Hello,

We fit out small telecom exchanges and need a rack-mount -48 V DC power system: mains in, 53.5 V DC out with the positive earthed, and a battery floating on the same bus. We expect to take 2,000 a year and want to pay no more than 1,200 euros each.

A site draws up to 50 A, and we want another 15 A for recharging. If one converter fails, the 50 A must hold. One technician should replace it from the front in two minutes, without switching off. A replaceable converter may weigh 2.5 kg. There are two load feeds, either of which may carry all 50 A. Loads, battery and mains each need their own switch-off at the front. The battery must be cut off at about 44 V, but a fault in the controls must never drop it.

Mains is 220 V single phase behind 40 A protection, often at the end of an overhead line, so expect surges.

It goes into 19-inch cabinets to IEC 60297, in 6U: M6 fixings 465.1 mm apart across and 190.5 mm apart in height, 450 mm clear between the posts, and support angles below. We have 450 mm behind the post faces, terminals included, and the door closes 25 mm in front of them. One fitter lifts it in, so 16 kg at most at that moment. He connects power cables of up to 25 mm² from behind, with no cover off.

Cabinets stand side by side with equipment above and below. Room air reaches 40 °C; exhaust may be 20 K warmer. A 12 mm test finger must reach nothing above 60 V, even with a converter out.

Our contract manufacturer has sheet-metal, machining, welding and electronics shops, and regular suppliers for castings, mouldings, extrusions, pressings, finishing and catalogue parts.

Regards,
Network Power Purchasing

The designer's answer:

**How many converters, and where the breakers go**

The bus must give 50 + 15 = 65 A, and 50 A with one converter gone. Three converters of 25 A would do both. So would five of 15 A: 75 A in all, 60 A with one out. I estimate a 15 A module at 2.1 kg. Scaled by current, a 25 A one comes to 3.5 kg, over the 2.5 kg limit. Five it is, plus a monitor module in the same case.

Six bays at a pitch of 73 take 438 mm of a body 440 wide. Over the ears' legs it measures 446, inside the 450 between the posts. Putting the breakers beside the modules would cost at least one bay, and the four converters left give only 60 A. So the modules fill the lower 179 mm, and distribution sits above, behind a panel 86.5 high.

In that upper space, 109 mm high, breakers standing upright would leave about 15 mm above and below for a 9 mm battery cable to turn. I lay them on their sides, three high, on an upright 35 mm rail. The outer end is just as tight, but right-angle lugs send those cables back along the side plate. The inner end faces open space, where copper can reach it.

**Currents**

At full output the mains side takes 53.5 × 75 = 4.0 kW plus about 400 W of loss, so 4,400 / 220 = 20 A. A 32 A breaker fits between that and the site's 40 A. Two arrester modules below it show their state through the panel. On battery at 44 V, the power of a 50 A load draws 50 × 53.5 / 44 = 61 A. Either load breaker may see all of it. Side by side in warm air, breakers hold only about 0.8 of their rating: 63 A ones would hold 50 A, 80 A ones hold 64 A. So all three DC breakers are 80 A ones, on 25 mm² leads.

An ordinary contactor that needs coil current would drop the battery when its control fails. A latching one, which moves only on a pulse, stays where it is. A faulty monitor could still send an opening pulse, so the opening coil's lead passes an undervoltage relay on the deck. It measures the bus itself, through a fuse, closes only below 45 V and stays open without supply. The monitor's own cut-off at 44 V finds it closed.

The bars are 3 mm tinned copper, 15 to 20 wide. At the 8 mm holes for the backplane's terminals, 75 A crosses 12 × 3 = 36 mm², or 2.1 A/mm². The narrowest sections are the 8 mm teeth that enter breakers and return terminals: 80 / 24 = 3.3 A/mm². Each DC breaker has a short strap between its terminal and a stud on the copper beside it, so it comes out forwards with its strap.

The backplane collects the five outputs. Its two power terminals stand between the middle sockets, so no section carries more than three modules, 45 A. Terminals at one end would put all 75 A through the last section.

**Changing a module live**

The door leaves 25 mm in front of the posts. A projecting handle that takes fingers would use it up, so the grip is a recess of 48 × 19 mm, about 20 deep, in a front that bulges 9 mm. The breaker toggles and the monitor's rocker switch project furthest: about 13 mm before the ear face, 16 before the posts.

The module slides on the floor between lanced lips with 0.5 mm of play a side. Its rear wall meets a 5 mm guide pin 20 mm before home, and the plug engages only in the last 9 mm. A converter's earth contact makes first. An enabling contact makes last and breaks first, so the power contacts switch no load. The front stops on two rails, and one captive M3 screw holds it. The rails are extruded, because a 4.5 mm web gives that much-used thread nine turns. A tapped collar in 1.5 mm sheet is 2.8 deep and gives under six.

**Air**

A shared fan tray would need height I no longer have, and its failure would stop everything. Each converter gets its own 60 mm fan. At 80 W and a 15 K rise it needs 80 / (1.2 × 1,005 × 15) = 4.4 l/s. The fan gives 14 l/s free; how much of that is left against the resistance isn't worked out yet. Air enters at the front louvres, runs along the heat-sink fins, and leaves through windows in the backplane and a vented rear cover. The bulkhead's slots are 10 mm wide, too narrow for more than the test finger's tip when a bay is empty.

**What 2,000 a year and 1,200 euros decide**

The frame is 1.5 mm galvanised steel, punched, folded and spot welded. Screwed aluminium plates would be lighter, but every joint would need screws and an earth bond. Turret punching needs no press dies, only small forming tools for the guide lips, ribs and tapped collars; in return I use one bend radius and open corners. Windows in the floor take out 6 × 47 × 240 × 1.5 mm³, about 0.8 kg.

Monitor and converters share tray, lid and front plate. That makes 12,000 of each a year, enough to pay for press dies in 1.0 mm steel with yellow zinc. Bezels are moulded in PC-ABS V0 with walls of about 2 mm and mostly 0.5 to 3° of draft. Rails, ears and heat sinks are sawn from extrusions. Baffles, pads and liners are die-cut sheet. The panel is laser cut and powder coated, with bare spots under its toothed washers. Bars are lasered, bent with a radius of one thickness, and tinned. Breakers, arresters, contactor, relay, shunt, fans, connectors, terminal blocks and magnetics are bought.

**Building it**

Studs, nuts and standoffs are pressed into the loose sheets, and the frame is then welded in a jig. Rails and ears follow, then the backplane from behind. Insulators, contactor, relay and bars go in from above, and terminal blocks from the rear. The breakers clip on from the front with outer lugs and straps already fitted. Covers and panel close it, and the tested modules slide in last.

**Check against the brief**

The model that follows still lacks the change of breakers called for in this list, and some sums are open; both hold up its release.

- 65 A, and 50 A with one converter out: met by rating, 75 and 60 A. With one out only 10 A remains for recharging.
- 53.5 V, positive earthed: provided; output and sharing to be tested.
- Two full-load feeds: missed in one case. That either feed carries the 61 A at the end of a discharge isn't shown: its breaker holds about 0.8 × 80 = 64 A in warm air, a thin margin on a rough factor. The maker's derating for breakers side by side in this closed space has to be worked out, and the result tested. As for the miss, the battery breaker has the same rating, so a short circuit on one feed may trip it too, and without mains the other feed then goes dead. Breakers that trip in the right order have to be worked out.
- Separate switch-off: met, with own breakers for loads, battery and mains.
- Battery cut-off at 44 V: to be tested.
- No control fault may drop the battery: met for any one fault; the relay's setting is to be tested. With the monitor dead or out the battery stays connected, though unprotected from deep discharge. A wrong opening pulse is stopped by the relay above 45 V, and below that cuts the battery off at most 1 V early. A relay contact stuck closed would go unnoticed until a second fault; a routine check that finds it has yet to be devised.
- Mains: met, 20 A. Surges: to be tested.
- 6U and posts: met, 265.9 high, 446 wide behind the ears, slots at 465.1 and 190.5.
- Depth: met, 394 mm behind the post faces; cables enter the terminals from below.
- Door: met, 16 mm.
- Power cables with no cover off: met. Landing the alarm, probe and host cables inside would mean taking the rear cover off, which bares the backplane's mains. They end instead in a 12-way plug on the outside of that cover: two ways for the probe, three for the host, six for two alarm contacts, and one spare.
- Lift: about 13 kg without modules, an estimate to be weighed. Converter: about 2.1 kg, likewise.
- Two-minute change: to be tested; it is ten turns of one screw and a straight pull.
- 40 °C room, exhaust within 20 K: not shown. It takes 80 / (1.2 × 1,005 × 20) = 3.3 l/s through each converter; the fan's flow against the resistance of case, slots and rear cover must be calculated, then measured.
- Test finger: to be tested; the largest openings toward mains are 10 mm, so only its tapered tip can enter.
- Price: not costed; parts and work have to be added up against the 1,200 euros before release. Shared cases, die-free frame parts and catalogue devices serve it.

The trade-offs I accept: a DC breaker is changed only with the system dead, as is the whole subrack, and nothing is sealed against dust.

design.py (build123d, millimetres) builds the pieces and their assembly, and ends with product, the parts list, where each made piece names the folder of its shop programs. Its other words: bodies: what moves as one, the first standing still; joins: how the copies of a body hold; joints: a tree, each at 0 in the pose drawn; cables: drawn only; order: each copy with the way it comes from, and how far; show: about six seconds of the product at work; stands: false if it is held, hung or bolted down; mounted: what a wall, door or bench holds; yearly: how many are made in a year; spec: the ratings, loads, sizes and flows of such a product; tools: tool points with their payload. Part 1 of 3:

FILE: design.py
"""Embedded -48 V, 75 A DC power system: a 6U subrack with a monitor, five rectifiers and a distribution section."""
from functools import cache

from build123d import *


# Subrack. y = 0 is the face of the ears
HEIGHT, WIDTH, DEPTH = 265.9, 440, 370
T, THIN = 1.5, 1.0  # frame sheet; covers and module cases. Every bend has a radius of one thickness
SIDE = WIDTH / 2
INNER = SIDE - T
LAP, TAB = 16, 20  # flanges that are welded or screwed
COLLAR, CLINCH = {T: 1.3, THIN: 1.1}, 4.2  # a tapped collar gives four turns of thread; hole for an M3 self-clinching nut or standoff
EAR_SPAN, EAR_LEG, EAR_T = 482.6, 30, 3
RACK_X, RACK_Z, RACK_SLOT = 465.1, 190.5, (10, 7)
FACE = 2.5  # the bezels' backs, on the front rails
RAIL_H, RAIL_D, RAIL_LIP, RAIL_WEB, RAIL_WALL = 23.5, 20, 10, 4.5, 2.5
RAIL_RAMP = T - 0.2  # the rail's flange rises toward the floor or deck and leads a module in
PORT_Y, PORT_Z, PORT_TAP = 13, 12, 15  # screw port
PANEL_Z = 179
FLOOR, DECK = RAIL_H + T, PANEL_Z - RAIL_H  # upper faces
WALL_Y = DEPTH - THIN  # the deck's rear edge is bent up to a wall for the field terminals
SHELF_Y, SHELF_END = RAIL_D + 2 * T, WALL_Y - 2 * T
RAIL_SCREWS, EAR_SCREWS = (PORT_Z, PANEL_Z - PORT_Z), (HEIGHT - PORT_Z, HEIGHT - PANEL_Z + PORT_Z)  # sunk in the ears' legs
COVER_X, PANEL_SCREWS = 210, (188.5, 257.5)
REAR_H, REAR_TAB_Z = DECK + 18, 13  # the rear cover is screwed to the wall and to a tab of each side
DECK_SCREWS, TOP_SCREWS = ([(x, z) for x in (-COVER_X, COVER_X, -100, 100)] for z in (DECK + 11, PANEL_SCREWS[1]))  # in the wall
COVER_SCREWS = [(s * COVER_X, REAR_TAB_Z) for s in (-1, 1)] + DECK_SCREWS
PITCH = 73
BAYS = [(i - 2.5) * PITCH for i in range(6)]
GUIDE_L, GUIDE_GAP, GUIDE_H, GUIDE_Y = 40, 3, 3, range(50, 230, 58)
GUIDES = [(x + PITCH / 2, y) for x in BAYS[:-1] for y in GUIDE_Y]
RIB, RIB_H, RIB_AT = (30, 2), 1, 9.5  # embossed in the shelves' flanges: the outer guides of the end bays
FLOOR_WINDOW, FLOOR_WINDOW_Y = (47, 240), 150
REAR_VENT, REAR_PITCH, REAR_COUNT, REAR_VENT_AT = 5, 6.5, (52, 16), (18, 90)  # the field cables are tied to the top row
GROMMET_D, DECK_GROMMETS = 28, [(-197, 335), (197, 335)]
FIELD, FIELD_AT = (14, 66), (-164, 90)  # plug-in connector for the probe, alarm and host cables

# Backplane and bulkhead
BULK_Y, BULK_W, AIR_SLOT, AIR_PITCH = 296, 430, 10, 12.5  # slots too narrow for a finger
STANDOFF, BACK_T, BACK_SIZE = 6, 2, (428, 119)
BACK_Y = BULK_Y + STANDOFF
BACK_WINDOW, BACK_WINDOW_AT = (36, 52), (9.5, 86)
BACK_SCREWS, BACK_HOLE, BACK_STANDOFF = [(x - 5, z) for x in BAYS for z in (36, 143)], 4.5, 7.1  # M4, two at each socket; the board is set to the modules
PIN_AT, PIN_D, PIN_L, PIN_STUD, PIN_HOLE = (5, 36), 5, 26, 4, 5.5
POST_Z, POST_H, POST_PITCH, LEAD_HOLE = 132, 12, 3.6, 1.6
MAINS_AT, MAINS_WAY, SIGNAL_AT, SIGNAL_WAY = (187, 49), 9.52, (-172, 85), 5

# Module connectors: IEC 60603-2 (DIN 41612), type H15 and type F with rows z and d
SOCKET_X, PLUG = -18, (14.8, 88)
LOCK_HOLE, SOCKET_LOCKS, PLUG_LOCKS = 2.8, [(-0.3, -45), (-0.3, 45)], [(0, -44.45), (0, 44.45)]
PLUG_BACK, PLUG_EDGE, PLUG_MOUTH = -11.7, 2.76, 10.2  # from the plug's locks to its back, the board's edge and its mouth
H15, F32 = [("dz"[n % 4 == 0], n) for n in range(4, 33, 2)], [(row, n) for n in range(2, 33, 2) for row in "zd"]
SOCKET_ROWS, H15_ROWS, F32_ROWS = {"z": -5.08, "d": 5.08}, {"z": -2.54, "d": -10.16}, {"z": -2.54, "d": -7.62}

# Distribution
BREAKER_X, BREAKER_Z, POLE, WINDOW = 164.5, 222, 18, (57, 56)
NOSE, BREAKER_L, THROW = 45, 80, 25  # DIN 43880
FILLER = (12, 58)  # stuck behind the panel, beside the noses
FILLERS = [(hand * BREAKER_X + s * (NOSE + 1 + FILLER[0]) / 2, BREAKER_Z) for hand in (-1, 1) for s in (-1, 1)]
DIN_Y, DIN_L, DIN_SCREWS = 62, 76, (BREAKER_Z - 25, BREAKER_Z + 25)  # IEC 60715 rail, 35 x 7.5
BRACKET_Y, BRACKET_W, BRACKET_D = DIN_Y + 7.5, 54, 32
BAR_T, BAR_W, TOOTH, TOOTH_IN, CLAMP_Y = 3, 20, 8, 10, 48
CLAMP_X, CLAMP_WELL, CLAMP_L, AC_CLAMPS = BREAKER_L / 2 - 6, 26, 21, (4.5, -4.5)  # the devices' screw terminals, behind the panel
INSULATOR_H, MINUS_X, JOG_Y, PLUS_Y = 45, -80, 290, 333
MINUS_POST, PLUS_POST = -20, 55  # between the middle sockets: no section of the backplane carries more than three modules' current
BAR_Z, BAR_Y = DECK + INSULATOR_H, BACK_Y + BACK_T + POST_H
BAR_HOLE, BAR_WINDOW, BAR_WINDOW_AT = 8, (104, 20), ((MINUS_POST + PLUS_POST) / 2, BAR_Y + 2)  # M6 with play to set the bars
CONTACTOR_AT, CONTACTOR_POLES, FEET = (-140, 177.5), (160, 195), (-170, -110)
FUSE_Y, FUSE_WAYS = 240, [CONTACTOR_AT[0] + (i - 2.5) * 8 for i in range(6)]  # a fuse for each sense lead
RELAY_AT, RELAY_STUDS = (-36.5, 222), [(-36.5, 186), (-36.5, 258)]  # between the guides
LINK_W, LINK_X, LINK_Y, LINK_Z = 15, -114, 125, 180
INSULATORS = [(MINUS_X, 79), (MINUS_X, CONTACTOR_POLES[1]), (100, PLUS_Y)]  # their studs stand between the guides
EARTHS, LUG_ANGLES = [(110, 285), (110, 225)], [[60], [50, -10, -70, 125]]  # a stud for the incoming earth alone, and one for the bonds
TOOTHED, LUG_T, LUG_L, SPRING_T = {3: 0.4, 6: 0.7}, 1.2, 22, {3: 0.6, 5: 1.2, 6: 1.5}  # washers and ring lugs
BLOCKS, BLOCK_Z, BLOCK_WAY, BLOCK_FEET = (-150, PLUS_POST, 150), BAR_Z + 5, 18, 35  # loads and battery, returns, mains
BLOCK, BLOCK_IN, BLOCK_CLAMP = (54, 40), 26, 19  # the half that passes the wall: its section, its length and the place of its screws
BLOCK_SCREWS = [(x + s * BLOCK_FEET, BLOCK_Z) for x in BLOCKS for s in (-1, 1)]
WALL_NUTS, FOOT_STUDS = DECK_SCREWS + TOP_SCREWS + BLOCK_SCREWS, [(x, y) for y in (CONTACTOR_AT[1], FUSE_Y) for x in FEET] + RELAY_STUDS
AISLE, FLAG_END, PIN_END = INNER - 7, DIN_Y + 10, BREAKER_L / 2 + 12  # flag lugs turn the cables back along the side plates; pin lugs are straight

# Module case; x from the middle of the bay
CASE_W, CASE_H, CASE_FRONT, CASE_BACK = 66, 128, 14, 290
CASE_X, CASE_Z = CASE_W / 2, FLOOR + CASE_H / 2
TAIL, TAIL_TAPER = 14, 4  # top and bottom end in tapered tongues, which find the guides
LID_SCREW_X, LID_SCREWS = 25, (CASE_Z - 53, CASE_Z + 53)
PLATE_TAB, PLATE_SCREWS = 12, [(CASE_FRONT + 8, CASE_Z + s * 42) for s in (-1, 1)]  # on each side
VENT, VENT_PITCH, LOOM_AT, LOOM_D = 4.5, 6, (14, 138), 15
FAN, FAN_D, FAN_HOLES, FAN_Z = 60, 25, 50, 92
FAN_SCREWS = [(s * FAN_HOLES / 2, FAN_Z + s * FAN_HOLES / 2) for s in (-1, 1)]

# Main boards; (u, v) from the lower front corner
PCB, BOARD, BOARD_AT = 1.6, (236, 118), (45, 30)
BOARD_SCREWS = [(u, v) for u in (5, BOARD[0] - 5) for v in (5, BOARD[1] - 5)] + [(147, BOARD[1] - 5), (121, 5), (86, 76)]
BOND = BOARD_SCREWS[2]  # earths a rectifier's case
PLUG_AT = (BOARD[0] - PLUG_EDGE, CASE_Z - BOARD_AT[1])
SINK_H, SPINE, FIN, FIN_L, FIN_PITCH, PAD_T, SEAT_Z, SEAT_PITCH = 49.5, 6, 1.5, 26, 5.5, 0.5, 18.5, 24
SINKS = {4: Location((58, 38, PCB)), 2: Location((176, 88, PCB), 180)}  # by number of seats: primary, secondary
SINK_L, SINK_FEET = {4: 96, 2: 68}, {4: 24, 2: 20}
BAFFLE, BAFFLE_T, BAFFLE_SCREWS = ((-22, 88), (20, 56)), 1.5, [(SPINE / 2, z) for z in (27, 43)]  # on the secondary sink's front end
TO247, LEG_Y = (-5.45, 0, 5.45), -PAD_T - 2.5
LEGS = [TO247, TO247, TO247[1:], TO247, TO247, TO247]  # half bridge, boost diode, boost MOSFET; ORing diode, output diode
CHOKE_AT, CHOKE_PINS = (92, 14), [(12, 0), (-12, 0)]
TRANSFORMER_AT, TRANSFORMER_PINS, WINDING_HOLE = (118, 97), [(-18, -8), (-18, 8), (18, 12), (18, 0), (18, -12)], 2.2
FAN_HEADER, LINK_HEADER = (148, 98), (148, 105)

BEZEL_W, BEZEL_Z, WALL, DRAFT, SHUT_OFF = 72, (10.5, 168.5), 2.2, 1, 3
LEAD_IN = 1.5  # chamfer behind the flange, which slips past its neighbours and the rails' lips
BULGE, CROWN_R, CROWN_END, CROWN_WAIST, CROWN_SLOPE = 9, 76.5, 35, 31.8, 7
SKIRT = (63.4, CASE_H - 1)
LOUVRE_W, LOUVRE_H, LOUVRE_RISE, LOUVRES = 58, 6.8, 3.2, [63.8 + 9.5 * i for i in range(6)]  # sills, at the front
GRIP, GRIP_Z, GRIP_Y = (48, 19), 41.5, 11.5
NICK, NICK_Z = (10, 3), 59.5
CAPTIVE_Z, CAPTIVE_NOTCH, CAPTIVE_TURNS = 18.5, 13, 10
BEZEL_SCREWS = [(x, z) for x in (-24, 24) for z in (57, 145.5)]
LAMP, LAMPS = (5, 2), [(-2.5, 145.5 - 5.5 * i) for i in range(4)]
SEGMENT, SEGMENT_PITCH, GRAPH_AT = (3, 2), 2.3, (8, 136)
SEGMENTS = [(GRAPH_AT[0], GRAPH_AT[1] + (4.5 - i) * SEGMENT_PITCH) for i in range(10)]
LENS, LENS_Z, LENS_T, LENS_SEAT = (52, 17), 122, 1.2, 1
KEY_X, KEY_Z, KEY_D, KEY_L, STATUS_Z = (-20, -6.5, 6.5, 20), 93, 8, 6.5, 105.5
KEY_RIM, KEY_DROP = 10.4, 2.4  # the crown falls by this from the inner keys and lamps to the outer ones
ROCKER, ROCKER_Z, ROCKER_Y = (21, 15), 62.5, -8
FRONT_Y = 4  # face of the indicator and display boards
INDICATOR, INDICATOR_SCREWS = (40, 122.5, 149.5), [(-15.5, 127), (15.5, 127)]
DISPLAY, DISPLAY_SCREWS = (57, 76, 142), [(-15, 81), (15, 81), (0, 137)]

X, Y, Z = Vector(1, 0, 0), Vector(0, 1, 0), Vector(0, 0, 1)
UP = (Align.CENTER, Align.CENTER, Align.MIN)
CUT = Mode.SUBTRACT


def across(y):
    """The plane at depth y, seen from the front."""
    return Plane.XZ.offset(-y)


def block(x, y, z, mode=Mode.ADD):
    with Locations((min(x), min(y), min(z))):
        Box(abs(x[1] - x[0]), abs(y[1] - y[0]), abs(z[1] - z[0]), align=Align.MIN, mode=mode)


def rounds(plane, points, d, span, mode=Mode.ADD):
    """Pins, or with CUT holes, over a span along the plane's normal."""
    with Locations(*[plane.location * Pos(*p, min(span)) for p in points]):
        Cylinder(d / 2, abs(span[1] - span[0]), align=UP, mode=mode)


def windows(plane, points, size, span, mode=CUT):
    with Locations(*[plane.location * Pos(*p, min(span)) for p in points]):
        Box(*size, abs(span[1] - span[0]), align=UP, mode=mode)


def collars(plane, points, d, way=1, t=T):
    """Tapped collars in a sheet whose outer face is the plane and whose inside lies that way along its normal."""
    span = (0, way * (t + COLLAR[t]))
    rounds(plane, points, d + t, span)
    rounds(plane, points, d, span, CUT)


def flange(at, out, up, length, height, t):
    """A right-angle bend and its leg; at is the middle of the edge where the bend starts, on the outer face."""
    with BuildPart() as p:
        with BuildSketch(Plane(at, out, out.cross(up))):
            with Locations((0, 2 * t)):
                Circle(2 * t)
                Circle(t, mode=CUT)
            Rectangle(2 * t, 2 * t, align=Align.MIN, mode=Mode.INTERSECT)
            with Locations((t, 2 * t)):
                Rectangle(t, height - 2 * t, align=Align.MIN)
        extrude(amount=length / 2, both=True)
    return p.part


def grid(at, pitch, count):
    return [(at[0] + (i - (count[0] - 1) / 2) * pitch, at[1] + (k - (count[1] - 1) / 2) * pitch) for i in range(count[0]) for k in range(count[1])]


def contacts(kind, rows):
    """Where a connector's pins meet the board; contact 2 is at the top."""
    return [(rows[row], (16.5 - n) * 2.54) for row, n in kind]


# ---------------------------------------------------------------- subrack

def make_side(hand):
    """hand: -1 left, 1 right."""
    x, inward, top = hand * SIDE, -hand * X, HEIGHT - THIN
    front, back, sheet = 3 * T, SHELF_END, (x, hand * INNER)
    with BuildPart() as p:
        block(sheet, (front, back), (0, top - 2 * T))
        block(sheet, (back, WALL_Y), (REAR_TAB_Z + TAB / 2 + T, top - 3 * T))  # between the bends the edge reaches the back
        add(flange((x, (front + back) / 2, top - 2 * T), Z, inward, back - front, TAB, T))
        add(flange((x, front, PANEL_SCREWS[0]), -Y, inward, 12, LAP, T))
        add(flange((x, back, REAR_TAB_Z), Y, inward, TAB, LAP, T))
        outer = Plane.YZ.offset(x)
        rounds(outer, [(PORT_Y, z) for z in RAIL_SCREWS], 4.5, (-T, T), CUT)
        collars(outer, [(PORT_Y, z) for z in EAR_SCREWS], 4, -hand)
        collars(across(T), [(hand * COVER_X, PANEL_SCREWS[0])], 3, -1)
        collars(across(WALL_Y), [(hand * COVER_X, REAR_TAB_Z)], 3)
    return p.part


def shelf(z, up):
    """Floor or deck: z is the face away from the modules; side flanges and guide lips point up toward them."""
    plane, half = Plane.XY.offset(z), INNER - 2 * T
    with BuildPart() as p:
        block((-half, half), (SHELF_Y, SHELF_END), (z, z + up * T))
        add(flange((0, SHELF_Y, z + up * T), -Y, -up * Z, 2 * half, RAIL_H + T, T))  # the front edge is folded behind the rail
        for hand in (-1, 1):
            add(flange((hand * half, (SHELF_Y + SHELF_END) / 2, z), hand * X, up * Z, SHELF_END - SHELF_Y, LAP, T))
            for depth, mode in ((T, Mode.ADD), (0, CUT)):
                with BuildSketch(Plane.YZ.offset(hand * (INNER - depth))), Locations(*[(y, z + up * RIB_AT) for y in GUIDE_Y]):
                    Rectangle(RIB[0] + 2 * RIB_H, RIB[1] + 2 * RIB_H)
                extrude(amount=RIB_H, dir=-hand * X, taper=45, mode=mode)
        windows(plane, [(x + s * (GUIDE_GAP + T) / 2, y) for x, y in GUIDES for s in (-1, 1)], (T, GUIDE_L), (0, up * (T + GUIDE_H)), Mode.ADD)
        windows(plane, [(x + s * (GUIDE_GAP / 2 + T + GUIDE_H / 2), y) for x, y in GUIDES for s in (-1, 1)], (GUIDE_H, GUIDE_L), (0, up * T))
    return p.part


def make_floor():
    with BuildPart() as p:
        add(shelf(RAIL_H, 1))
        windows(Plane.XY, [(x, FLOOR_WINDOW_Y) for x in BAYS], FLOOR_WINDOW, (RAIL_H, FLOOR))
    return p.part


def make_deck():
    top, wall = Plane.XY.offset(DECK), across(WALL_Y)
    with BuildPart() as p:
        add(shelf(DECK, -1))
        add(flange((0, SHELF_END, DECK - T), Y, Z, 2 * INNER - 4 * T, HEIGHT - THIN - DECK, T))
        windows(wall, [(x, BLOCK_Z) for x in BLOCKS], (BLOCK[0] + 0.6, BLOCK[1] + 0.6), (0, T))
        rounds(wall, WALL_NUTS, CLINCH, (0, T), CUT)
        windows(top, [BAR_WINDOW_AT], BAR_WINDOW, (-T, 0))
        rounds(top, DECK_GROMMETS, GROMMET_D, (-T, 0), CUT)
        rounds(top, INSULATORS + EARTHS, 6, (-T, 0), CUT)
        rounds(top, FOOT_STUDS, 5, (-T, 0), CUT)
    return p.part


def make_bulkhead():
    low, high, face = FLOOR + 2 * T, DECK - 3 * T, across(BULK_Y)
    with BuildPart() as p:
        block((-BULK_W / 2, BULK_W / 2), (BULK_Y, BULK_Y + T), (low, high))
        add(flange((0, BULK_Y, low), -Z, Y, BULK_W, LAP - 1, T))
        add(flange((0, BULK_Y, high), Z, Y, BULK_W, LAP - 1, T))
        windows(face, [(x + SOCKET_X, CASE_Z) for x in BAYS], (PLUG[0] + 1.2, PLUG[1]), (-T, 0))
        windows(face, [q for x in BAYS[1:] for q in grid((x + BACK_WINDOW_AT[0], BACK_WINDOW_AT[1]), AIR_PITCH, (3, 1))], (AIR_SLOT, BACK_WINDOW[1]), (-T, 0))
        rounds(face, BACK_SCREWS, BACK_STANDOFF, (-T, 0), CUT)
        collars(face, [(x + PIN_AT[0], PIN_AT[1]) for x in BAYS], 4, -1)
    return p.part


def make_bracket():
    """A channel with feet on the deck and tabs at the top, the outer of which lies under the side's flange."""
    low, high, half = DECK + 2 * T, HEIGHT - THIN - 3 * T, BRACKET_W / 2
    with BuildPart() as p:
        block((2 * T - half, half - 2 * T), (BRACKET_Y, BRACKET_Y + T), (low, high))
        for hand in (-1, 1):
            add(flange((hand * (half - 2 * T), BRACKET_Y, (low + high) / 2), hand * X, Y, high - low, BRACKET_D, T))
            for z, out, reach in ((low, -Z, LAP + T), (high, Z, 26)):
                add(flange((hand * (half - T), BRACKET_Y + BRACKET_D - 11, z), out, hand * X, 22, reach, T))
        collars(across(BRACKET_Y), [(0, z) for z in DIN_SCREWS], 4, -1)
    return p.part


def rail_section():
    """Seen along x: a lip in front, the web that the bezels bear on, two flanges and an open screw port."""
    web, top = FACE + RAIL_WEB, RAIL_H - RAIL_WALL
    with BuildSketch() as s:
        Polygon((0, 0), (RAIL_D, 0), (RAIL_D, RAIL_WALL), (3, RAIL_WALL), (3, 6.5), (web, 6.5), (web, top), (RAIL_D, top + RAIL_RAMP), (RAIL_D, RAIL_H + RAIL_RAMP),
                (FACE + 1, RAIL_H), (FACE, RAIL_H - 1), (FACE, RAIL_LIP), (0, RAIL_LIP), align=None)
        with Locations((PORT_Y, PORT_Z)):
            Rectangle(PORT_Y - web, 3, align=(Align.MAX, Align.CENTER))
            Circle(4)
            Circle(3.3 / 2, mode=CUT)
            Rectangle(5, 1.6, align=(Align.MIN, Align.CENTER), mode=CUT)
        fillet([v for v in s.vertices() if v.X == 0], 0.5)
    return s.sketch


def make_rail():
    with BuildPart() as p:
        with BuildSketch(Plane.YZ):
            add(rail_section())
        extrude(amount=INNER, both=True)
        for hand in (-1, 1):
            rounds(Plane.YZ, [(PORT_Y, PORT_Z)], 4, (hand * INNER, hand * (INNER - PORT_TAP)), CUT)
        rounds(across(FACE), [(x, CAPTIVE_Z) for x in BAYS], 3, (-RAIL_WEB, 0), CUT)
    return p.part


def make_ear():
    """The right ear, about its outer corner at half height; turned over, it is the left one."""
    with BuildPart() as p:
        block((0, EAR_SPAN / 2 - SIDE), (0, EAR_T), (-HEIGHT / 2, HEIGHT / 2))
        block((0, EAR_T), (0, EAR_LEG), (-HEIGHT / 2, HEIGHT / 2))
        with BuildSketch(Plane.XZ):
            with Locations(*[(RACK_X / 2 - SIDE, s * RACK_Z / 2) for s in (-1, 1)]):
                SlotOverall(*RACK_SLOT)
        extrude(amount=-EAR_T, mode=CUT)
        with Locations(Plane.YZ.offset(EAR_T)), Locations(*[(PORT_Y, z - HEIGHT / 2) for z in RAIL_SCREWS + EAR_SCREWS]):
            CounterSinkHole(2.25, 4.5, EAR_T, 90)
    return p.part


def make_panel():
    low = PANEL_Z + 0.4 + 2 * T
    with BuildPart() as p:
        block((0.4 - SIDE, SIDE - 0.4), (0, T), (low, HEIGHT))
        add(flange((0, 0, low), -Z, Y, 2 * INNER - 1, RAIL_D - 2, T))  # stiffens the lower edge
        windows(Plane.XZ, [(s * BREAKER_X, BREAKER_Z) for s in (-1, 1)], WINDOW, (-T, 0))
        rounds(Plane.XZ, [(s * COVER_X, z) for s in (-1, 1) for z in PANEL_SCREWS], 3.4, (-T, 0), CUT)
    return p.part


def make_filler():
    with BuildPart() as p:
        with BuildSketch():
            RectangleRounded(*FILLER, 1)
        extrude(amount=THIN)
    return p.part


def make_top_cover():
    """Its front flange lies behind the panel, its rear flange over the terminal wall."""
    with BuildPart() as p:
        block((-SIDE, SIDE), (T + 2 * THIN, DEPTH - 2 * THIN), (HEIGHT - THIN, HEIGHT))
        for y, way, screws, d in ((T, -1, TOP_SCREWS[:2], CLINCH), (DEPTH, 1, TOP_SCREWS, 3.4)):
            add(flange((0, y - way * 2 * THIN, HEIGHT), way * Y, -Z, WIDTH, 14, THIN))
            rounds(across(y), screws, d, (0, way * THIN), CUT)
    return p.part

def make_rear_cover():
    with BuildSketch() as s:
        Rectangle(WIDTH, REAR_H, align=(Align.CENTER, Align.MIN))
        with Locations(FIELD_AT):
            Rectangle(FIELD[0] + 0.2, FIELD[1] + 0.2, mode=CUT)
        with Locations(*COVER_SCREWS):
            Circle(1.7, mode=CUT)
    vents = [Pos(at) * Wire.make_rect(REAR_VENT, REAR_VENT) for at in grid(REAR_VENT_AT, REAR_PITCH, REAR_COUNT)]
    with BuildPart() as p:
        extrude(across(DEPTH) * Face(s.face().outer_wire(), [*s.face().inner_wires(), *vents]), THIN, -Y, clean=False)
    return p.part

def make_backplane():
    with BuildPart() as p:
        with BuildSketch():
            with Locations((0, (FLOOR + DECK - T) / 2)):
                RectangleRounded(*BACK_SIZE, 2)
            with Locations(*[(x + BACK_WINDOW_AT[0], BACK_WINDOW_AT[1]) for x in BAYS[1:]]):
                RectangleRounded(*BACK_WINDOW, 2, mode=CUT)
            with Locations(*BACK_SCREWS):
                Circle(BACK_HOLE / 2, mode=CUT)
            with Locations(*[(x + SOCKET_X, CASE_Z) for x in BAYS]), Locations(*SOCKET_LOCKS):
                Circle(LOCK_HOLE / 2, mode=CUT)
            for kind, bays in ((F32, BAYS[:1]), (H15, BAYS[1:])):
                with Locations(*[(x + SOCKET_X, CASE_Z) for x in bays]), Locations(*contacts(kind, SOCKET_ROWS)):
                    Circle(LEAD_HOLE / 2, mode=CUT)
            with Locations((MINUS_POST, POST_Z), (PLUS_POST, POST_Z)), GridLocations(POST_PITCH, POST_PITCH, 4, 4):
                Circle(LEAD_HOLE / 2, mode=CUT)
        extrude(amount=BACK_T)
    return p.part


# ---------------------------------------------------------------- copper bars

POLES = [BREAKER_Z + i * POLE for i in (1, 0, -1)]
BAR_TOP, UPRIGHT = BAR_Z + BAR_T, (CLAMP_Y, CLAMP_Y + BAR_T)
DROP = BAR_TOP - POST_Z + BAR_W / 2


def make_strap():
    """A tooth in a breaker's terminal, and an eye on a stud of the bar behind: the two come out together, to the front."""
    with BuildPart() as p:
        with BuildSketch():
            Rectangle(LINK_W, LINK_W)
            Rectangle(LINK_X + BREAKER_X - BREAKER_L / 2 + TOOTH_IN, TOOTH, align=(Align.MAX, Align.CENTER))
            Circle(3, mode=CUT)
        extrude(amount=BAR_T)
    return p.part


def make_minus_bar():
    """From the backplane over two insulators to the studs of the two load breakers."""
    level, half, front = (BAR_Z, BAR_TOP), BAR_W / 2, CLAMP_Y + 2 * BAR_T
    with BuildPart() as p:
        block((MINUS_X - half, MINUS_X + half), (front, JOG_Y + half), level)
        block((MINUS_X, MINUS_POST), (JOG_Y - half, JOG_Y + half), level)
        block((MINUS_POST - half, MINUS_POST + half), (JOG_Y - half, BAR_Y - BAR_T), level)
        add(flange((MINUS_POST, BAR_Y - BAR_T, BAR_TOP), Y, -Z, BAR_W, DROP, BAR_T))
        add(flange((MINUS_X, front, BAR_Z), -Y, Z, BAR_W, POLES[0] + LINK_W / 2 - BAR_Z, BAR_T))
        block((LINK_X - LINK_W / 2, MINUS_X), UPRIGHT, (POLES[1] - LINK_W / 2, POLES[0] + LINK_W / 2))
        rounds(across(CLAMP_Y), [(LINK_X, z) for z in POLES[:2]], 5, (-BAR_T, 0), CUT)
        rounds(Plane.XY, INSULATORS[:2], BAR_HOLE, level, CUT)
        rounds(across(BAR_Y), [(MINUS_POST, POST_Z)], BAR_HOLE, (-BAR_T, 0), CUT)
    return p.part


def make_plus_bar():
    """The earthed return: from the backplane to a comb in the middle terminal block."""
    level, back = (BAR_Z, BAR_TOP), BAR_Y + 2 * BAR_T
    with BuildPart() as p:
        add(flange((PLUS_POST, back, BAR_TOP), -Y, -Z, BAR_W, DROP, BAR_T))
        block((PLUS_POST - BAR_W / 2, PLUS_POST + BAR_W / 2), (back, PLUS_Y), level)
        block((PLUS_POST - BLOCK_WAY - TOOTH / 2, INSULATORS[2][0] + BAR_W / 2), (PLUS_Y - 8, PLUS_Y + 8), level)
        for x in (PLUS_POST + i * BLOCK_WAY for i in (-1, 0, 1)):
            block((x - TOOTH / 2, x + TOOTH / 2), (PLUS_Y, WALL_Y - BLOCK_CLAMP + 5), level)
        rounds(Plane.XY, INSULATORS[2:], BAR_HOLE, level, CUT)
        rounds(across(BAR_Y), [(PLUS_POST, POST_Z)], BAR_HOLE, (-BAR_T, 0), CUT)
    return p.part


def make_link():
    """From the contactor's pole down a step and up to the battery breaker's stud."""
    pole, top = (CONTACTOR_AT[0], CONTACTOR_POLES[0]), BAR_TOP + BAR_T
    with BuildPart() as p:
        block((pole[0] - 9, LINK_X), (pole[1] - 9, pole[1] + 9), (BAR_TOP, top))
        block((LINK_X - LINK_W / 2, LINK_X + LINK_W / 2), (LINK_Y + 2 * BAR_T, pole[1] + 9), (BAR_TOP, top))
        add(flange((LINK_X, LINK_Y + 2 * BAR_T, top), -Y, -Z, LINK_W, top - LINK_Z - 2 * BAR_T, BAR_T))
        add(flange((LINK_X, LINK_Y + BAR_T, LINK_Z + 2 * BAR_T), -Z, -Y, LINK_W, LINK_Y - UPRIGHT[1], BAR_T))
        add(flange((LINK_X, CLAMP_Y + 2 * BAR_T, LINK_Z), -Y, Z, LINK_W, POLES[2] + LINK_W / 2 - LINK_Z, BAR_T))
        rounds(across(CLAMP_Y), [(LINK_X, POLES[2])], 5, (-BAR_T, 0), CUT)
        rounds(Plane.XY.offset(top), [pole], BAR_HOLE, (-BAR_T, 0), CUT)
    return p.part


# ---------------------------------------------------------------- module case

FRONT_VENTS = [q for q in grid((0, FAN_Z), VENT_PITCH, (9, 9)) if q[0] ** 2 + (q[1] - FAN_Z) ** 2 < 28 ** 2]
BACK_VENTS = grid((10, CASE_Z), VENT_PITCH, (6, 16))
STANDOFFS = [(u + BOARD_AT[0], v + BOARD_AT[1]) for u, v in BOARD_SCREWS]
CASE_EDGE, TAIL_Y = CASE_FRONT + 0.3, CASE_BACK - TAIL


def make_tray():
    """A channel with a back wall, lying on its left side. At the tail the walls stay clear of the guides."""
    z, relief = (FLOOR + 2 * THIN, FLOOR + CASE_H - 2 * THIN), TAIL_Y - 1.5
    left, back, through, half = Plane.YZ.offset(-CASE_X), across(CASE_BACK), (-THIN, THIN), CASE_H / 2 - GUIDE_H - 1.5
    with BuildPart() as p:
        block((-CASE_X, THIN - CASE_X), (CASE_EDGE, relief), z)
        block((-CASE_X, THIN - CASE_X), (relief, CASE_BACK - 2 * THIN), (CASE_Z - half, CASE_Z + half))
        add(flange((-CASE_X, CASE_BACK - 2 * THIN, CASE_Z), Y, X, 2 * half, CASE_W - 2 * THIN, THIN))
        for edge, out in zip(z, (-Z, Z)):
            add(flange((-CASE_X, (CASE_EDGE + relief) / 2, edge), out, X, relief - CASE_EDGE, CASE_W, THIN))
            with BuildSketch(Plane.XY.offset(edge + out.Z * THIN)):
                Polygon((2 * THIN - CASE_X, relief), (CASE_X, relief), (CASE_X, TAIL_Y), (CASE_X - TAIL_TAPER, CASE_BACK),
                        (TAIL_TAPER - CASE_X, CASE_BACK), (-CASE_X, TAIL_Y), (2 * THIN - CASE_X, TAIL_Y), align=None)
            extrude(amount=THIN, dir=out)
        rounds(left, STANDOFFS, CLINCH, through, CUT)
        rounds(left, PLATE_SCREWS, 3.4, through, CUT)
        windows(back, BACK_VENTS, (VENT, VENT), through)
        windows(back, [(SOCKET_X, CASE_Z)], (PLUG[0] + 1.2, PLUG[1]), through)
        rounds(back, [PIN_AT], PIN_HOLE, through, CUT)
        rounds(back, [(LID_SCREW_X, h) for h in LID_SCREWS], CLINCH, through, CUT)
    return p.part


def make_plate():
    """Carries bezel and fan, and comes off with them when the four screws in its tabs are out."""
    face, bend, through = across(CASE_FRONT), CASE_X - 3 * THIN, (-THIN, 0)
    with BuildPart() as p:
        windows(face, [(0, CASE_Z)], (CASE_W - 3 * THIN, CASE_H - 3 * THIN), through, Mode.ADD)
        for hand in (-1, 1):
            windows(face, [(hand * (bend + 2), z) for _, z in PLATE_SCREWS], (4, PLATE_TAB + 3), through)
            for _, z in PLATE_SCREWS:
                add(flange((hand * bend, CASE_FRONT, z), hand * X, Y, PLATE_TAB, 14, THIN))
            collars(Plane.YZ.offset(hand * (CASE_X - THIN)), PLATE_SCREWS, 3, -hand, THIN)
        windows(face, FRONT_VENTS, (VENT, VENT), through)
        for points, d in (([LOOM_AT], LOOM_D), (BEZEL_SCREWS, 3.2), (FAN_SCREWS, CLINCH)):
            rounds(face, points, d, through, CUT)
    return p.part


def make_lid():
    """Screwed to the front plate, and by two tabs to the tray's back."""
    half, back = CASE_H / 2 - 3 * THIN - 0.4, CASE_BACK - THIN
    with BuildPart() as p:
        block((CASE_X - THIN, CASE_X), (CASE_EDGE, back), (CASE_Z - half, CASE_Z + half))
        for s in (-1, 1):
            add(flange((CASE_X, (CASE_EDGE + TAIL_Y) / 2, CASE_Z + s * half), s * Z, -X, TAIL_Y - CASE_EDGE - 6, 10, THIN))
        for z in LID_SCREWS:
            add(flange((CASE_X, back, z), Y, -X, 12, 13, THIN))
        rounds(across(CASE_BACK), [(LID_SCREW_X, z) for z in LID_SCREWS], 3.6, (-THIN, 0), CUT)
        rounds(Plane.YZ.offset(CASE_X), PLATE_SCREWS, 3.4, (-THIN, 0), CUT)
    return p.part


def make_liner():
    with BuildPart() as p:
        with BuildSketch():
            with Locations((BOARD[0] / 2, BOARD[1] / 2)):
                RectangleRounded(BOARD[0] + 2, BOARD[1] + 2, 2)
            with Locations(*BOARD_SCREWS):
                Circle(2.5, mode=CUT)
        extrude(amount=PAD_T)
    return p.part


def seats(count):
    """Along a heat sink: where the semiconductors are screwed on."""
    return [(i - (count - 1) / 2) * SEAT_PITCH for i in range(count)]


def sink_feet(count):
    return [(s * SINK_FEET[count], SPINE / 2) for s in (-1, 1)]


SEATS = [at * Pos(x, 0) for count, at in SINKS.items() for x in seats(count)]
SINK_SCREWS = [tuple((at * Pos(*foot)).position)[:2] for count, at in SINKS.items() for foot in sink_feet(count)]


def sink_section():
    with BuildSketch() as s:
        Rectangle(SPINE, SINK_H, align=Align.MIN)
        with Locations(*[(0, SINK_H - FIN - i * FIN_PITCH) for i in range(int(SINK_H / FIN_PITCH))]):  # only the spine touches the board
            Rectangle(SPINE + FIN_L, FIN, align=Align.MIN)
        fillet([v for v in s.vertices() if v.X > 0], 0.5)
    return s.sketch


def make_sink(count):
    with BuildPart() as p:
        with BuildSketch(Plane.YZ):
            add(sink_section())
        extrude(amount=SINK_L[count] / 2, both=True)
        rounds(Plane.XZ, [(x, SEAT_Z) for x in seats(count)], 3, (-SPINE, 0), CUT)
        for d, depth in ((3, 8), (2.5, 10)):
            rounds(Plane.XY, sink_feet(count), d, (0, depth), CUT)
            if count == 2:
                rounds(Plane.YZ.offset(SINK_L[2] / 2), BAFFLE_SCREWS, d, (-depth, 0), CUT)
    return p.part


def make_baffle():
    """Closes the upper part of the case, so that the air goes through the secondary sink's fins and along the board."""
    with BuildPart() as p:
        block(*BAFFLE, (0, BAFFLE_T))
        fillet(p.edges().filter_by(Axis.Z), 2)
        block((SPINE + 2, SPINE + FIN_L), (BAFFLE[1][0] + 4, SINK_H), (0, BAFFLE_T), CUT)
        rounds(Plane.XY, BAFFLE_SCREWS, 3.2, (0, BAFFLE_T), CUT)
    return p.part


def make_pad(count):
    with BuildPart() as p:
        with BuildSketch():
            with Locations((0, SEAT_Z - 4)):
                RectangleRounded(count * SEAT_PITCH, 27, 1)
            with Locations(*[(x, SEAT_Z) for x in seats(count)]):
                Circle(1.7, mode=CUT)
        extrude(amount=PAD_T)
    return p.part


def make_processor_board():
    with BuildPart() as p:
        Box(*BOARD, PCB, align=Align.MIN)
        rounds(Plane.XY, BOARD_SCREWS, 3.2, (0, PCB), CUT)
        rounds(Plane(PLUG_AT), PLUG_LOCKS, LOCK_HOLE, (0, PCB), CUT)
    return p.part


def make_power_board():
    with BuildPart() as p:
        add(make_processor_board())
        rounds(Plane.XY, SINK_SCREWS, 3.2, (0, PCB), CUT)
        for seat, legs in zip(SEATS, LEGS):
            rounds(Plane(seat), [(x, LEG_Y) for x in legs], LEAD_HOLE, (-PCB, 0), CUT)
        for at, pins, d in ((PLUG_AT, contacts(H15, H15_ROWS), LEAD_HOLE), (CHOKE_AT, CHOKE_PINS, LEAD_HOLE), (TRANSFORMER_AT, TRANSFORMER_PINS, WINDING_HOLE)):
            rounds(Plane(at), pins, d, (0, PCB), CUT)
    return p.part


def make_front_board(size, holes):
    with BuildPart() as p:
        block((-size[0] / 2, size[0] / 2), size[1:], (0, PCB))
        rounds(Plane.XY, holes, 3.2, (0, PCB), CUT)
    return p.part


# ---------------------------------------------------------------- bezels

def drafted(points, size, start, end, taper=DRAFT):
    """Prisms along y that narrow from start to end; size is (width, height) or a diameter, at the start."""
    with BuildPart() as p:
        for point in points:
            with BuildSketch(across(start)):
                with Locations(point):
                    Rectangle(*size) if isinstance(size, tuple) else Circle(size / 2)
            extrude(amount=abs(end - start), dir=(end - start) * Y, taper=taper)
    return p.part


@cache
def crown(inset):
    """All that lies behind the bulged front and its sloping ends, set in by a wall."""
    low, high = BEZEL_Z[0] + 0.5 + 1.3 * inset, BEZEL_Z[1] - 0.5 - 1.3 * inset
    with BuildPart() as p:
        rounds(Plane.XY, [(0, CROWN_R - BULGE)], 2 * (CROWN_R - inset), BEZEL_Z)
        with BuildSketch(Plane.YZ):
            Polygon((0, low), (CASE_FRONT, low), (CASE_FRONT, high), (0, high), (-2 * BULGE, high - 2 * CROWN_SLOPE), (-2 * BULGE, low + 2 * CROWN_SLOPE), align=None)
        extrude(amount=BEZEL_W / 2, both=True, mode=Mode.INTERSECT)
    return p.part


def wedge(front, back):
    """From before the crown to the bezel's back, between two rectangles (width, lower edge, upper edge)."""
    with BuildPart() as p:
        for y, (wide, low, high) in ((-BULGE - 1, front), (FACE, back)):
            with BuildSketch(across(y)), Locations((0, (low + high) / 2)):
                Rectangle(wide, high - low)
        loft(ruled=True)
    return p.part


def louvre_slots():
    """The sloping tops of the blades, as seen from the front."""
    return [wedge((LOUVRE_W, z, z + LOUVRE_H), (LOUVRE_W - 0.6, z + LOUVRE_RISE, z + LOUVRE_H - 0.7)) for z in LOUVRES]


def grip_pocket():
    return drafted([(0, GRIP_Z)], GRIP, -BULGE - 1, GRIP_Y, SHUT_OFF)


@cache
def bezel_room(monitor):
    """The hollow behind the crown, round the grip's cup, the louvres and the bosses."""
    front, inside = -BULGE - 1, (SKIRT[0] - 4, SKIRT[1] - 4)
    low, high = CASE_Z - SKIRT[1] / 2, CASE_Z + SKIRT[1] / 2
    with BuildPart() as p:
        add(drafted([(0, CASE_Z)], inside, CASE_FRONT, front, DRAFT / 2))
        add(drafted([(0, high + 7.5)], (inside[0], 14), FACE, front))
        add(drafted([(s * 19, low - 7) for s in (-1, 1)], (21, 13), FACE, front))
        add(crown(WALL), mode=Mode.INTERSECT)
        add(drafted([(0, GRIP_Z - WALL / 2 - 0.25)], (GRIP[0] + 2 * WALL, GRIP[1] + WALL - 0.5), front, GRIP_Y + WALL, SHUT_OFF), mode=CUT)
        add(grip_pocket(), mode=CUT)  # open at the top: the fingers hook behind the crown
        for bosses, top, floor in ((BEZEL_SCREWS, CASE_FRONT, -2.5), (DISPLAY_SCREWS if monitor else INDICATOR_SCREWS, FRONT_Y, -5)):
            add(drafted(bosses, 6.2, front, top, DRAFT / 2), mode=CUT)
            add(drafted(bosses, 2.4, top, floor, DRAFT / 2))
        if not monitor:
            sill, head = LOUVRES[0] - WALL, LOUVRES[-1] + LOUVRE_H + WALL
            add(wedge((BEZEL_W, sill, head), (BEZEL_W, sill + LOUVRE_RISE, head - 0.7)), mode=CUT)
            for z in (z + LOUVRE_H for z in LOUVRES[:-1]):  # the blades' undersides
                add(wedge((LOUVRE_W - 2, z - 1.2, z - 0.5), (LOUVRE_W - 1.2, z - 1.5, z + LOUVRE_RISE)) & crown(0))
            add(louvre_slots(), mode=CUT)
    return p.part


def make_bezel(monitor):
    front, (low, high) = -BULGE - 1, (BEZEL_Z[0] + 0.5, BEZEL_Z[1] - 0.5)
    with BuildPart() as p:
        with BuildSketch(Plane.XZ):  # the crown is waisted
            with BuildLine():
                for s in (-1, 1):
                    ThreePointArc((s * CROWN_END, low), (s * CROWN_WAIST, (low + high) / 2), (s * CROWN_END, high))
                for z in (low, high):
                    Line((-CROWN_END, z), (CROWN_END, z))
            make_face()
        extrude(amount=-front)
        add(crown(0), mode=Mode.INTERSECT)
        with BuildSketch(Plane.XZ):  # notch for the captive screw
            with Locations((0, CAPTIVE_Z - CAPTIVE_NOTCH)):
                SlotCenterToCenter(2 * CAPTIVE_NOTCH, CAPTIVE_NOTCH, rotation=90)
        extrude(amount=-front, taper=-DRAFT, mode=CUT)
        block((-BEZEL_W / 2, BEZEL_W / 2), (0, FACE), BEZEL_Z)
        chamfer(p.faces().sort_by(Axis.Y)[-1].edges(), LEAD_IN)
        add(drafted([(0, CASE_Z)], SKIRT, FACE, CASE_FRONT, DRAFT / 2))
        add(bezel_room(monitor), mode=CUT)
        add(grip_pocket(), mode=CUT)
        rounds(Plane.XZ, [(0, CAPTIVE_Z)], 5.5, (-FACE, 0), CUT)
        lamps = [(x, STATUS_Z) for x in KEY_X] if monitor else LAMPS
        add(drafted(lamps, (LAMP[0] + 0.6, LAMP[1] + 0.6), front, -2), mode=CUT)
        if monitor:
            add(drafted([(0, LENS_Z)], (LENS[0] + 0.4, LENS[1] + 0.4), front, 0, 0) - crown(LENS_SEAT), mode=CUT)
            add(drafted([(0, LENS_Z)], (LENS[0] - 3, LENS[1] - 3), front, 0), mode=CUT)
            add(drafted([(x, KEY_Z) for x in KEY_X], KEY_D + 1, front, -2), mode=CUT)
            windows(Plane.XZ, [(0, ROCKER_Z)], (ROCKER[0] + 0.4, ROCKER[1] + 0.4), (-ROCKER_Y, -front))
            windows(Plane.XZ, [(0, ROCKER_Z)], (19.2, 12.9), (0, -front))
        else:
            add(drafted([GRAPH_AT], (SEGMENT[0] + 0.6, len(SEGMENTS) * SEGMENT_PITCH + 0.4), front, -2), mode=CUT)
            add(louvre_slots(), mode=CUT)
            with BuildSketch(across(front)):  # thumb nick under the louvres
                with Locations((0, NICK_Z + NICK[1] / 2)):
                    Ellipse(NICK[0] / 2, NICK[1])
                    Rectangle(*NICK, align=(Align.CENTER, Align.MAX), mode=Mode.INTERSECT)
            extrude(amount=-1.9, mode=CUT)
    return p.part


def make_lens():
    with BuildPart() as p:
        windows(Plane.XZ, [(0, LENS_Z)], LENS, (0, BULGE + 1), Mode.ADD)
        add(crown(LENS_SEAT - LENS_T), mode=Mode.INTERSECT)
        add(crown(LENS_SEAT), mode=CUT)
    return p.part

def make_key():
    """A cap pushed on the stem of its switch; its rim keeps it behind the bezel. z = 0 is its open end."""
    with BuildPart() as p:
        with BuildSketch():
            Circle(KEY_D / 2)
        extrude(amount=KEY_L, taper=DRAFT)
        fillet(p.edges().sort_by(Axis.Z)[-1], 1)
        Cylinder(KEY_RIM / 2, 1, align=UP)
        rounds(Plane.XY, [(0, 0)], 3.4, (0, KEY_L - WALL), CUT)
    return p.part


# ---------------------------------------------------------------- bought parts: outlines only

def make_screw(d, length, head, high):
    """Pan head with a cross recess."""
    with BuildPart() as p:
        Cylinder(head / 2, high, align=UP)
        fillet(p.edges().sort_by(Axis.Z)[-1], high / 2)
        for size in ((d, d / 5), (d / 5, d)):
            windows(Plane.XY, [(0, 0)], size, (high / 2, high))
        rounds(Plane.XY, [(0, 0)], d, (-length, 0))
    return p.part


def make_sunk_screw(length):
    with BuildPart() as p:
        with Locations((0, 0, -2.48)):
            Cone(2, 4.48, 2.48, align=UP)
        rounds(Plane.XY, [(0, 0)], 4, (-length, 0))
        with BuildSketch():
            RegularPolygon(1.25, 6, major_radius=False)
        extrude(amount=-1.5, mode=CUT)
    return p.part

def make_hexagon(flats, high, d, length=0):
    """A nut, or with a length a bolt."""
    with BuildPart() as p:
        with BuildSketch():
            RegularPolygon(flats / 2, 6, major_radius=False)
        extrude(amount=high)
        rounds(Plane.XY, [(0, 0)], d, (-length, 0)) if length else rounds(Plane.XY, [(0, 0)], d, (0, high), CUT)
    return p.part


def make_round(d, length, bore=0):
    """Stud, standoff or washer."""
    with BuildPart() as p:
        Cylinder(d / 2, length, align=UP)
        if bore:
            Hole(bore / 2)
    return p.part


def make_guide_pin():
    with BuildPart() as p:
        Cylinder(PIN_D / 2, PIN_L, align=UP)
        chamfer(p.edges().sort_by(Axis.Z)[-1], 1.9)
        add(make_hexagon(7, 3, 4, PIN_STUD))
    return p.part


def make_clinch_nut():
    with BuildPart() as p:
        Cylinder(3.15, 1.5, align=UP)
        rounds(Plane.XY, [(0, 0)], CLINCH, (-0.9, 0))
        Hole(1.5)
    return p.part


def make_grommet(d, t, wall, lip):
    with BuildPart() as p:
        rounds(Plane.XY, [(0, 0)], d, (0, t))
        for span in ((-lip, 0), (t, t + lip)):
            rounds(Plane.XY, [(0, 0)], d + 3, span)
        Hole(d / 2 - wall)
    return p.part


def make_field_header():
    """Snapped into the rear cover, whose outer face is z = 0."""
    wide, long = FIELD
    with BuildPart() as p:
        Box(wide + 4, long + 4, 1.5, align=UP)
        windows(Plane.XY, [(0, 0)], FIELD, (-14, 0), Mode.ADD)
        block((-3, 3), (-long / 2 - 0.5, long / 2 + 0.5), (-4, -THIN))  # spring catches
        windows(Plane.XY, [(0, 0)], (wide - 2, long - 2), (-10, 1.5))
        block((-3.2, 3.2), (-long / 2, long / 2), (-7.2, -5), CUT)  # the plug's beads catch here
    return p.part


def make_field_plug():
    """Twelve ways; the wires enter from the rear."""
    with BuildPart() as p:
        windows(Plane.XY, [(0, 0)], (FIELD[0] - 2.4, FIELD[1] - 2.4), (-10, 14), Mode.ADD)
        block((-3, 3), (0.5 - FIELD[1] / 2, FIELD[1] / 2 - 0.5), (-7, -5))  # a bead at each end, 0.5 behind the header's wall
        rounds(Plane.XY, [(0, (i - 5.5) * 5) for i in range(12)], 3, (6, 14), CUT)
    return p.part


def make_ring_lug(barrel):
    """Its barrel points along +x."""
    with BuildPart() as p:
        Cylinder(6, LUG_T, align=UP)
        block((0, 12), (-barrel / 3, barrel / 3), (0, LUG_T))
        Hole(3.2)
        rounds(Plane.YZ, [(0, barrel / 2 + 0.1)], barrel, (9, LUG_L))
    return p.part


def make_flag_lug(d, wide):
    """A pin in a breaker's outer clamp, and an insulated barrel at right angles to it."""
    with BuildPart() as p:
        block((BREAKER_L / 2 - TOOTH_IN, AISLE - BREAKER_X), (CLAMP_Y - BAR_T, CLAMP_Y), (-wide / 2, wide / 2))
        rounds(Plane.XZ, [(AISLE - BREAKER_X, 0)], d, (6 - CLAMP_Y, -FLAG_END))
    return p.part


def make_pin_lug():
    with BuildPart() as p:
        block((BREAKER_L / 2 - TOOTH_IN, PIN_END), (CLAMP_Y - BAR_T, CLAMP_Y), (-2, 2))
        rounds(Plane.YZ, [(CLAMP_Y - BAR_T / 2, 0)], 8, (BREAKER_L / 2 + 1, PIN_END))
    return p.part


def make_din_rail():
    with BuildPart() as p:
        half = (-DIN_L / 2, DIN_L / 2)
        block((-17.5, 17.5), (DIN_Y, DIN_Y + 1), half)
        block((-13.5, 13.5), (DIN_Y, BRACKET_Y), half)
        block((-12.5, 12.5), (DIN_Y, BRACKET_Y - 1), half, CUT)
        rounds(across(BRACKET_Y), [(0, z - BREAKER_Z) for z in DIN_SCREWS], 4.5, (0, 1), CUT)
    return p.part


def rail_foot(z):
    """The groove and hooks that hold a device on the 35 mm rail."""
    block((-17.55, 17.55), (DIN_Y, DIN_Y + 1.05), z, CUT)
    block((-16.9, 16.9), (DIN_Y, BRACKET_Y), z, CUT)


def make_end_stop():
    with BuildPart() as p:
        block((-22, 22), (DIN_Y - 28, DIN_Y + 5), (-4.5, 4.5))
        rail_foot((-4.5, 4.5))
    return p.part


def make_din_device(terminals, toggle=True):
    """One module of 18, lying on its side; terminals: their heights and size at each end."""
    z = (-POLE / 2, POLE / 2)
    with BuildPart() as p:
        block((-NOSE / 2, NOSE / 2), (-1.5, 16), z)
        block((-BREAKER_L / 2, BREAKER_L / 2), (16, DIN_Y + 5), z)
        chamfer(p.edges().filter_by(Axis.X).group_by(Axis.Y)[0], 0.4)
        rail_foot(z)
        for s in (-1, 1):
            for h, size in terminals:
                block((s * BREAKER_L / 2, s * (BREAKER_L / 2 - TOOTH_IN - 1)), (CLAMP_Y - 8, CLAMP_Y), (h - size / 2, h + size / 2), CUT)
                for d, depth in ((6, CLAMP_WELL), (4, CLAMP_Y)):
                    rounds(Plane.XZ, [(s * CLAMP_X, h)], d, (-depth, 0), CUT)
        if toggle:
            block((-15, 15), (-7, 0), (1 - POLE / 2, POLE / 2 - 1))
            rounds(Plane.XY, [(0, 0)], 12.2, (-5.6, 5.6), CUT)
            for angle in (-THROW, 0, THROW):
                with Locations(Rot(0, 0, angle)):
                    block((-2.5, 2.5), (-15, 0), (-5.6, 5.6), CUT)
        else:
            add(make_flag(), mode=CUT)
    return p.part


def make_toggle():
    with BuildPart() as p:
        Cylinder(6, 11)
        block((-2.5, 2.5), (-13, 0), (-5.5, 5.5))
        fillet(p.edges().filter_by(Axis.Z).group_by(Axis.Y)[0], 1)
    return p.part


def make_flag():
    """The arrester's state shows in a window; its foot lies behind the wall."""
    with BuildPart() as p:
        block((1, 6), (-1.5, -0.5), (-4.5, 4.5))
        block((0, 7), (-0.5, 1), (-5.5, 5.5))
    return p.part


def make_insulator():
    with BuildPart() as p:
        Cylinder(11, INSULATOR_H, align=UP)
        for span in ((0, 14), (INSULATOR_H - 14, INSULATOR_H)):
            rounds(Plane.XY, [(0, 0)], 6, span, CUT)
    return p.part


def feet(y):
    block((FEET[0] - 7, FEET[1] + 7), (y - 10, y + 10), (0, 3))
    rounds(Plane.XY, [(x, y) for x in FEET], 5.5, (0, 3), CUT)


def make_fuse_block():
    """Six 5 x 20 fuses under screw caps, each between a terminal in front and one behind."""
    with BuildPart() as p:
        block((FUSE_WAYS[0] - 3.5, FUSE_WAYS[-1] + 3.5), (FUSE_Y - 14, FUSE_Y + 14), (0, 26))
        feet(FUSE_Y)
        rounds(Plane.XY, [(x, FUSE_Y) for x in FUSE_WAYS], 6.5, (26, 30))
        for s in (-1, 1):
            rounds(across(FUSE_Y), [(x, 12) for x in FUSE_WAYS], 3, (s * 8, s * 14), CUT)
    return p.part


def make_relay():
    """Its contact lies in the lead of the contactor's opening coil."""
    x, y = RELAY_AT
    with BuildPart() as p:
        block((x - 20, x + 20), (y - 28, y + 28), (0, 30))
        block((x - 7, x + 7), (y - 43, y + 43), (0, 3))
        rounds(Plane.XY, RELAY_STUDS, 5.5, (0, 3), CUT)
        rounds(Plane.YZ, [(y, 18)], 3, (x - 20, x - 14), CUT)
        rounds(across(y), [(x + s * 10, 18) for s in (-1, 0, 1)], 3, (-28, -22), CUT)
    return p.part


def make_contactor():
    (x, y), top = CONTACTOR_AT, INSULATOR_H + BAR_T
    poles = [(x, h) for h in CONTACTOR_POLES]
    with BuildPart() as p:
        block((x - 22, x + 22), (y - 30, y + 30), (0, top - 5))
        fillet(p.edges().filter_by(Axis.Z), 5)
        feet(y)
        rounds(Plane.XY, poles, 15, (0, top))
        rounds(Plane.XY, poles, 6, (top - 13, top), CUT)
        windows(Plane.XY, [(x + s * 10, y + 32) for s in (-1, 0, 1)], (4.8, 6), (36, 36.8), Mode.ADD)  # tabs of the two coils
    return p.part


def make_shunt():
    ends = [(x, CONTACTOR_POLES[1]) for x in (CONTACTOR_AT[0], MINUS_X)]
    with BuildPart() as p:
        windows(Plane.XY, ends, (26, 18), (0, 3), Mode.ADD)
        block((ends[0][0], ends[1][0]), (ends[0][1] - 8, ends[0][1] + 8), (1, 2))
        rounds(Plane.XY, ends, 6.6, (0, 3), CUT)
        rounds(Plane.XY, [(ends[0][0] + 10, ends[0][1]), (ends[1][0] - 10, ends[1][1])], 4, (3, 6))  # sense screws
    return p.part


def make_terminal_block():
    """Three covered ways through the wall. Outside, the cables enter from below and the screws face the rear."""
    ways, half = [i * BLOCK_WAY for i in (-1, 0, 1)], (BLOCK[0] / 2, BLOCK[1] / 2)
    with BuildPart() as p:
        block((-half[0], half[0]), (-BLOCK_IN, 0), (-half[1], half[1]))
        block((-half[0] - 2, half[0] + 2), (0, 28), (-half[1] - 2, half[1] + 2))
        windows(Plane.XZ, [(0, 0)], (2 * BLOCK_FEET + 12, 14), (-4, 0), Mode.ADD)
        rounds(Plane.XZ, [(-BLOCK_FEET, 0), (BLOCK_FEET, 0)], 3.6, (-4, 0), CUT)
        windows(Plane.XZ, [(x, 0) for x in ways], (10, 10), (BLOCK_CLAMP - 7, BLOCK_IN))
        for d, low in ((4, 0), (6, half[1] - 2)):
            rounds(Plane.XY, [(x, -BLOCK_CLAMP) for x in ways], d, (low, half[1]), CUT)
        rounds(Plane.XY, [(x, 11) for x in ways], 10, (-half[1] - 2, 0), CUT)
        rounds(Plane.XZ, [(x, -8) for x in ways], 7, (-28, -21), CUT)
    return p.part


def make_post():
    """The backplane's M6 power terminal."""
    with BuildPart() as p:
        Box(14, 14, POST_H, align=UP)
        rounds(Plane.XY, [(0, 0)], 6, (1, POST_H), CUT)
    return p.part


def make_plug(key):
    """On the main board, mouth toward +x; the rib at key tells a rectifier from the monitor."""
    mouth, (high, long) = PLUG_MOUTH, PLUG
    with BuildPart() as p:
        block((PLUG_BACK, mouth), (-long / 2, long / 2), (0, high))
        Box(2 * PLUG_EDGE, 94, 6, align=UP)
        rounds(Plane.XY, PLUG_LOCKS, LOCK_HOLE - 0.1, (-3, 0))
        windows(Plane.YZ, [(0, high / 2)], (long - 2.4, high - 2), (mouth - 10.5, mouth))
        chamfer(p.faces().sort_by(Axis.X)[-1].inner_wires()[0].edges(), 0.6)
        block((mouth - 10.5, mouth - 2), (key - 1, key + 1), (0, 2.5))
    return p.part
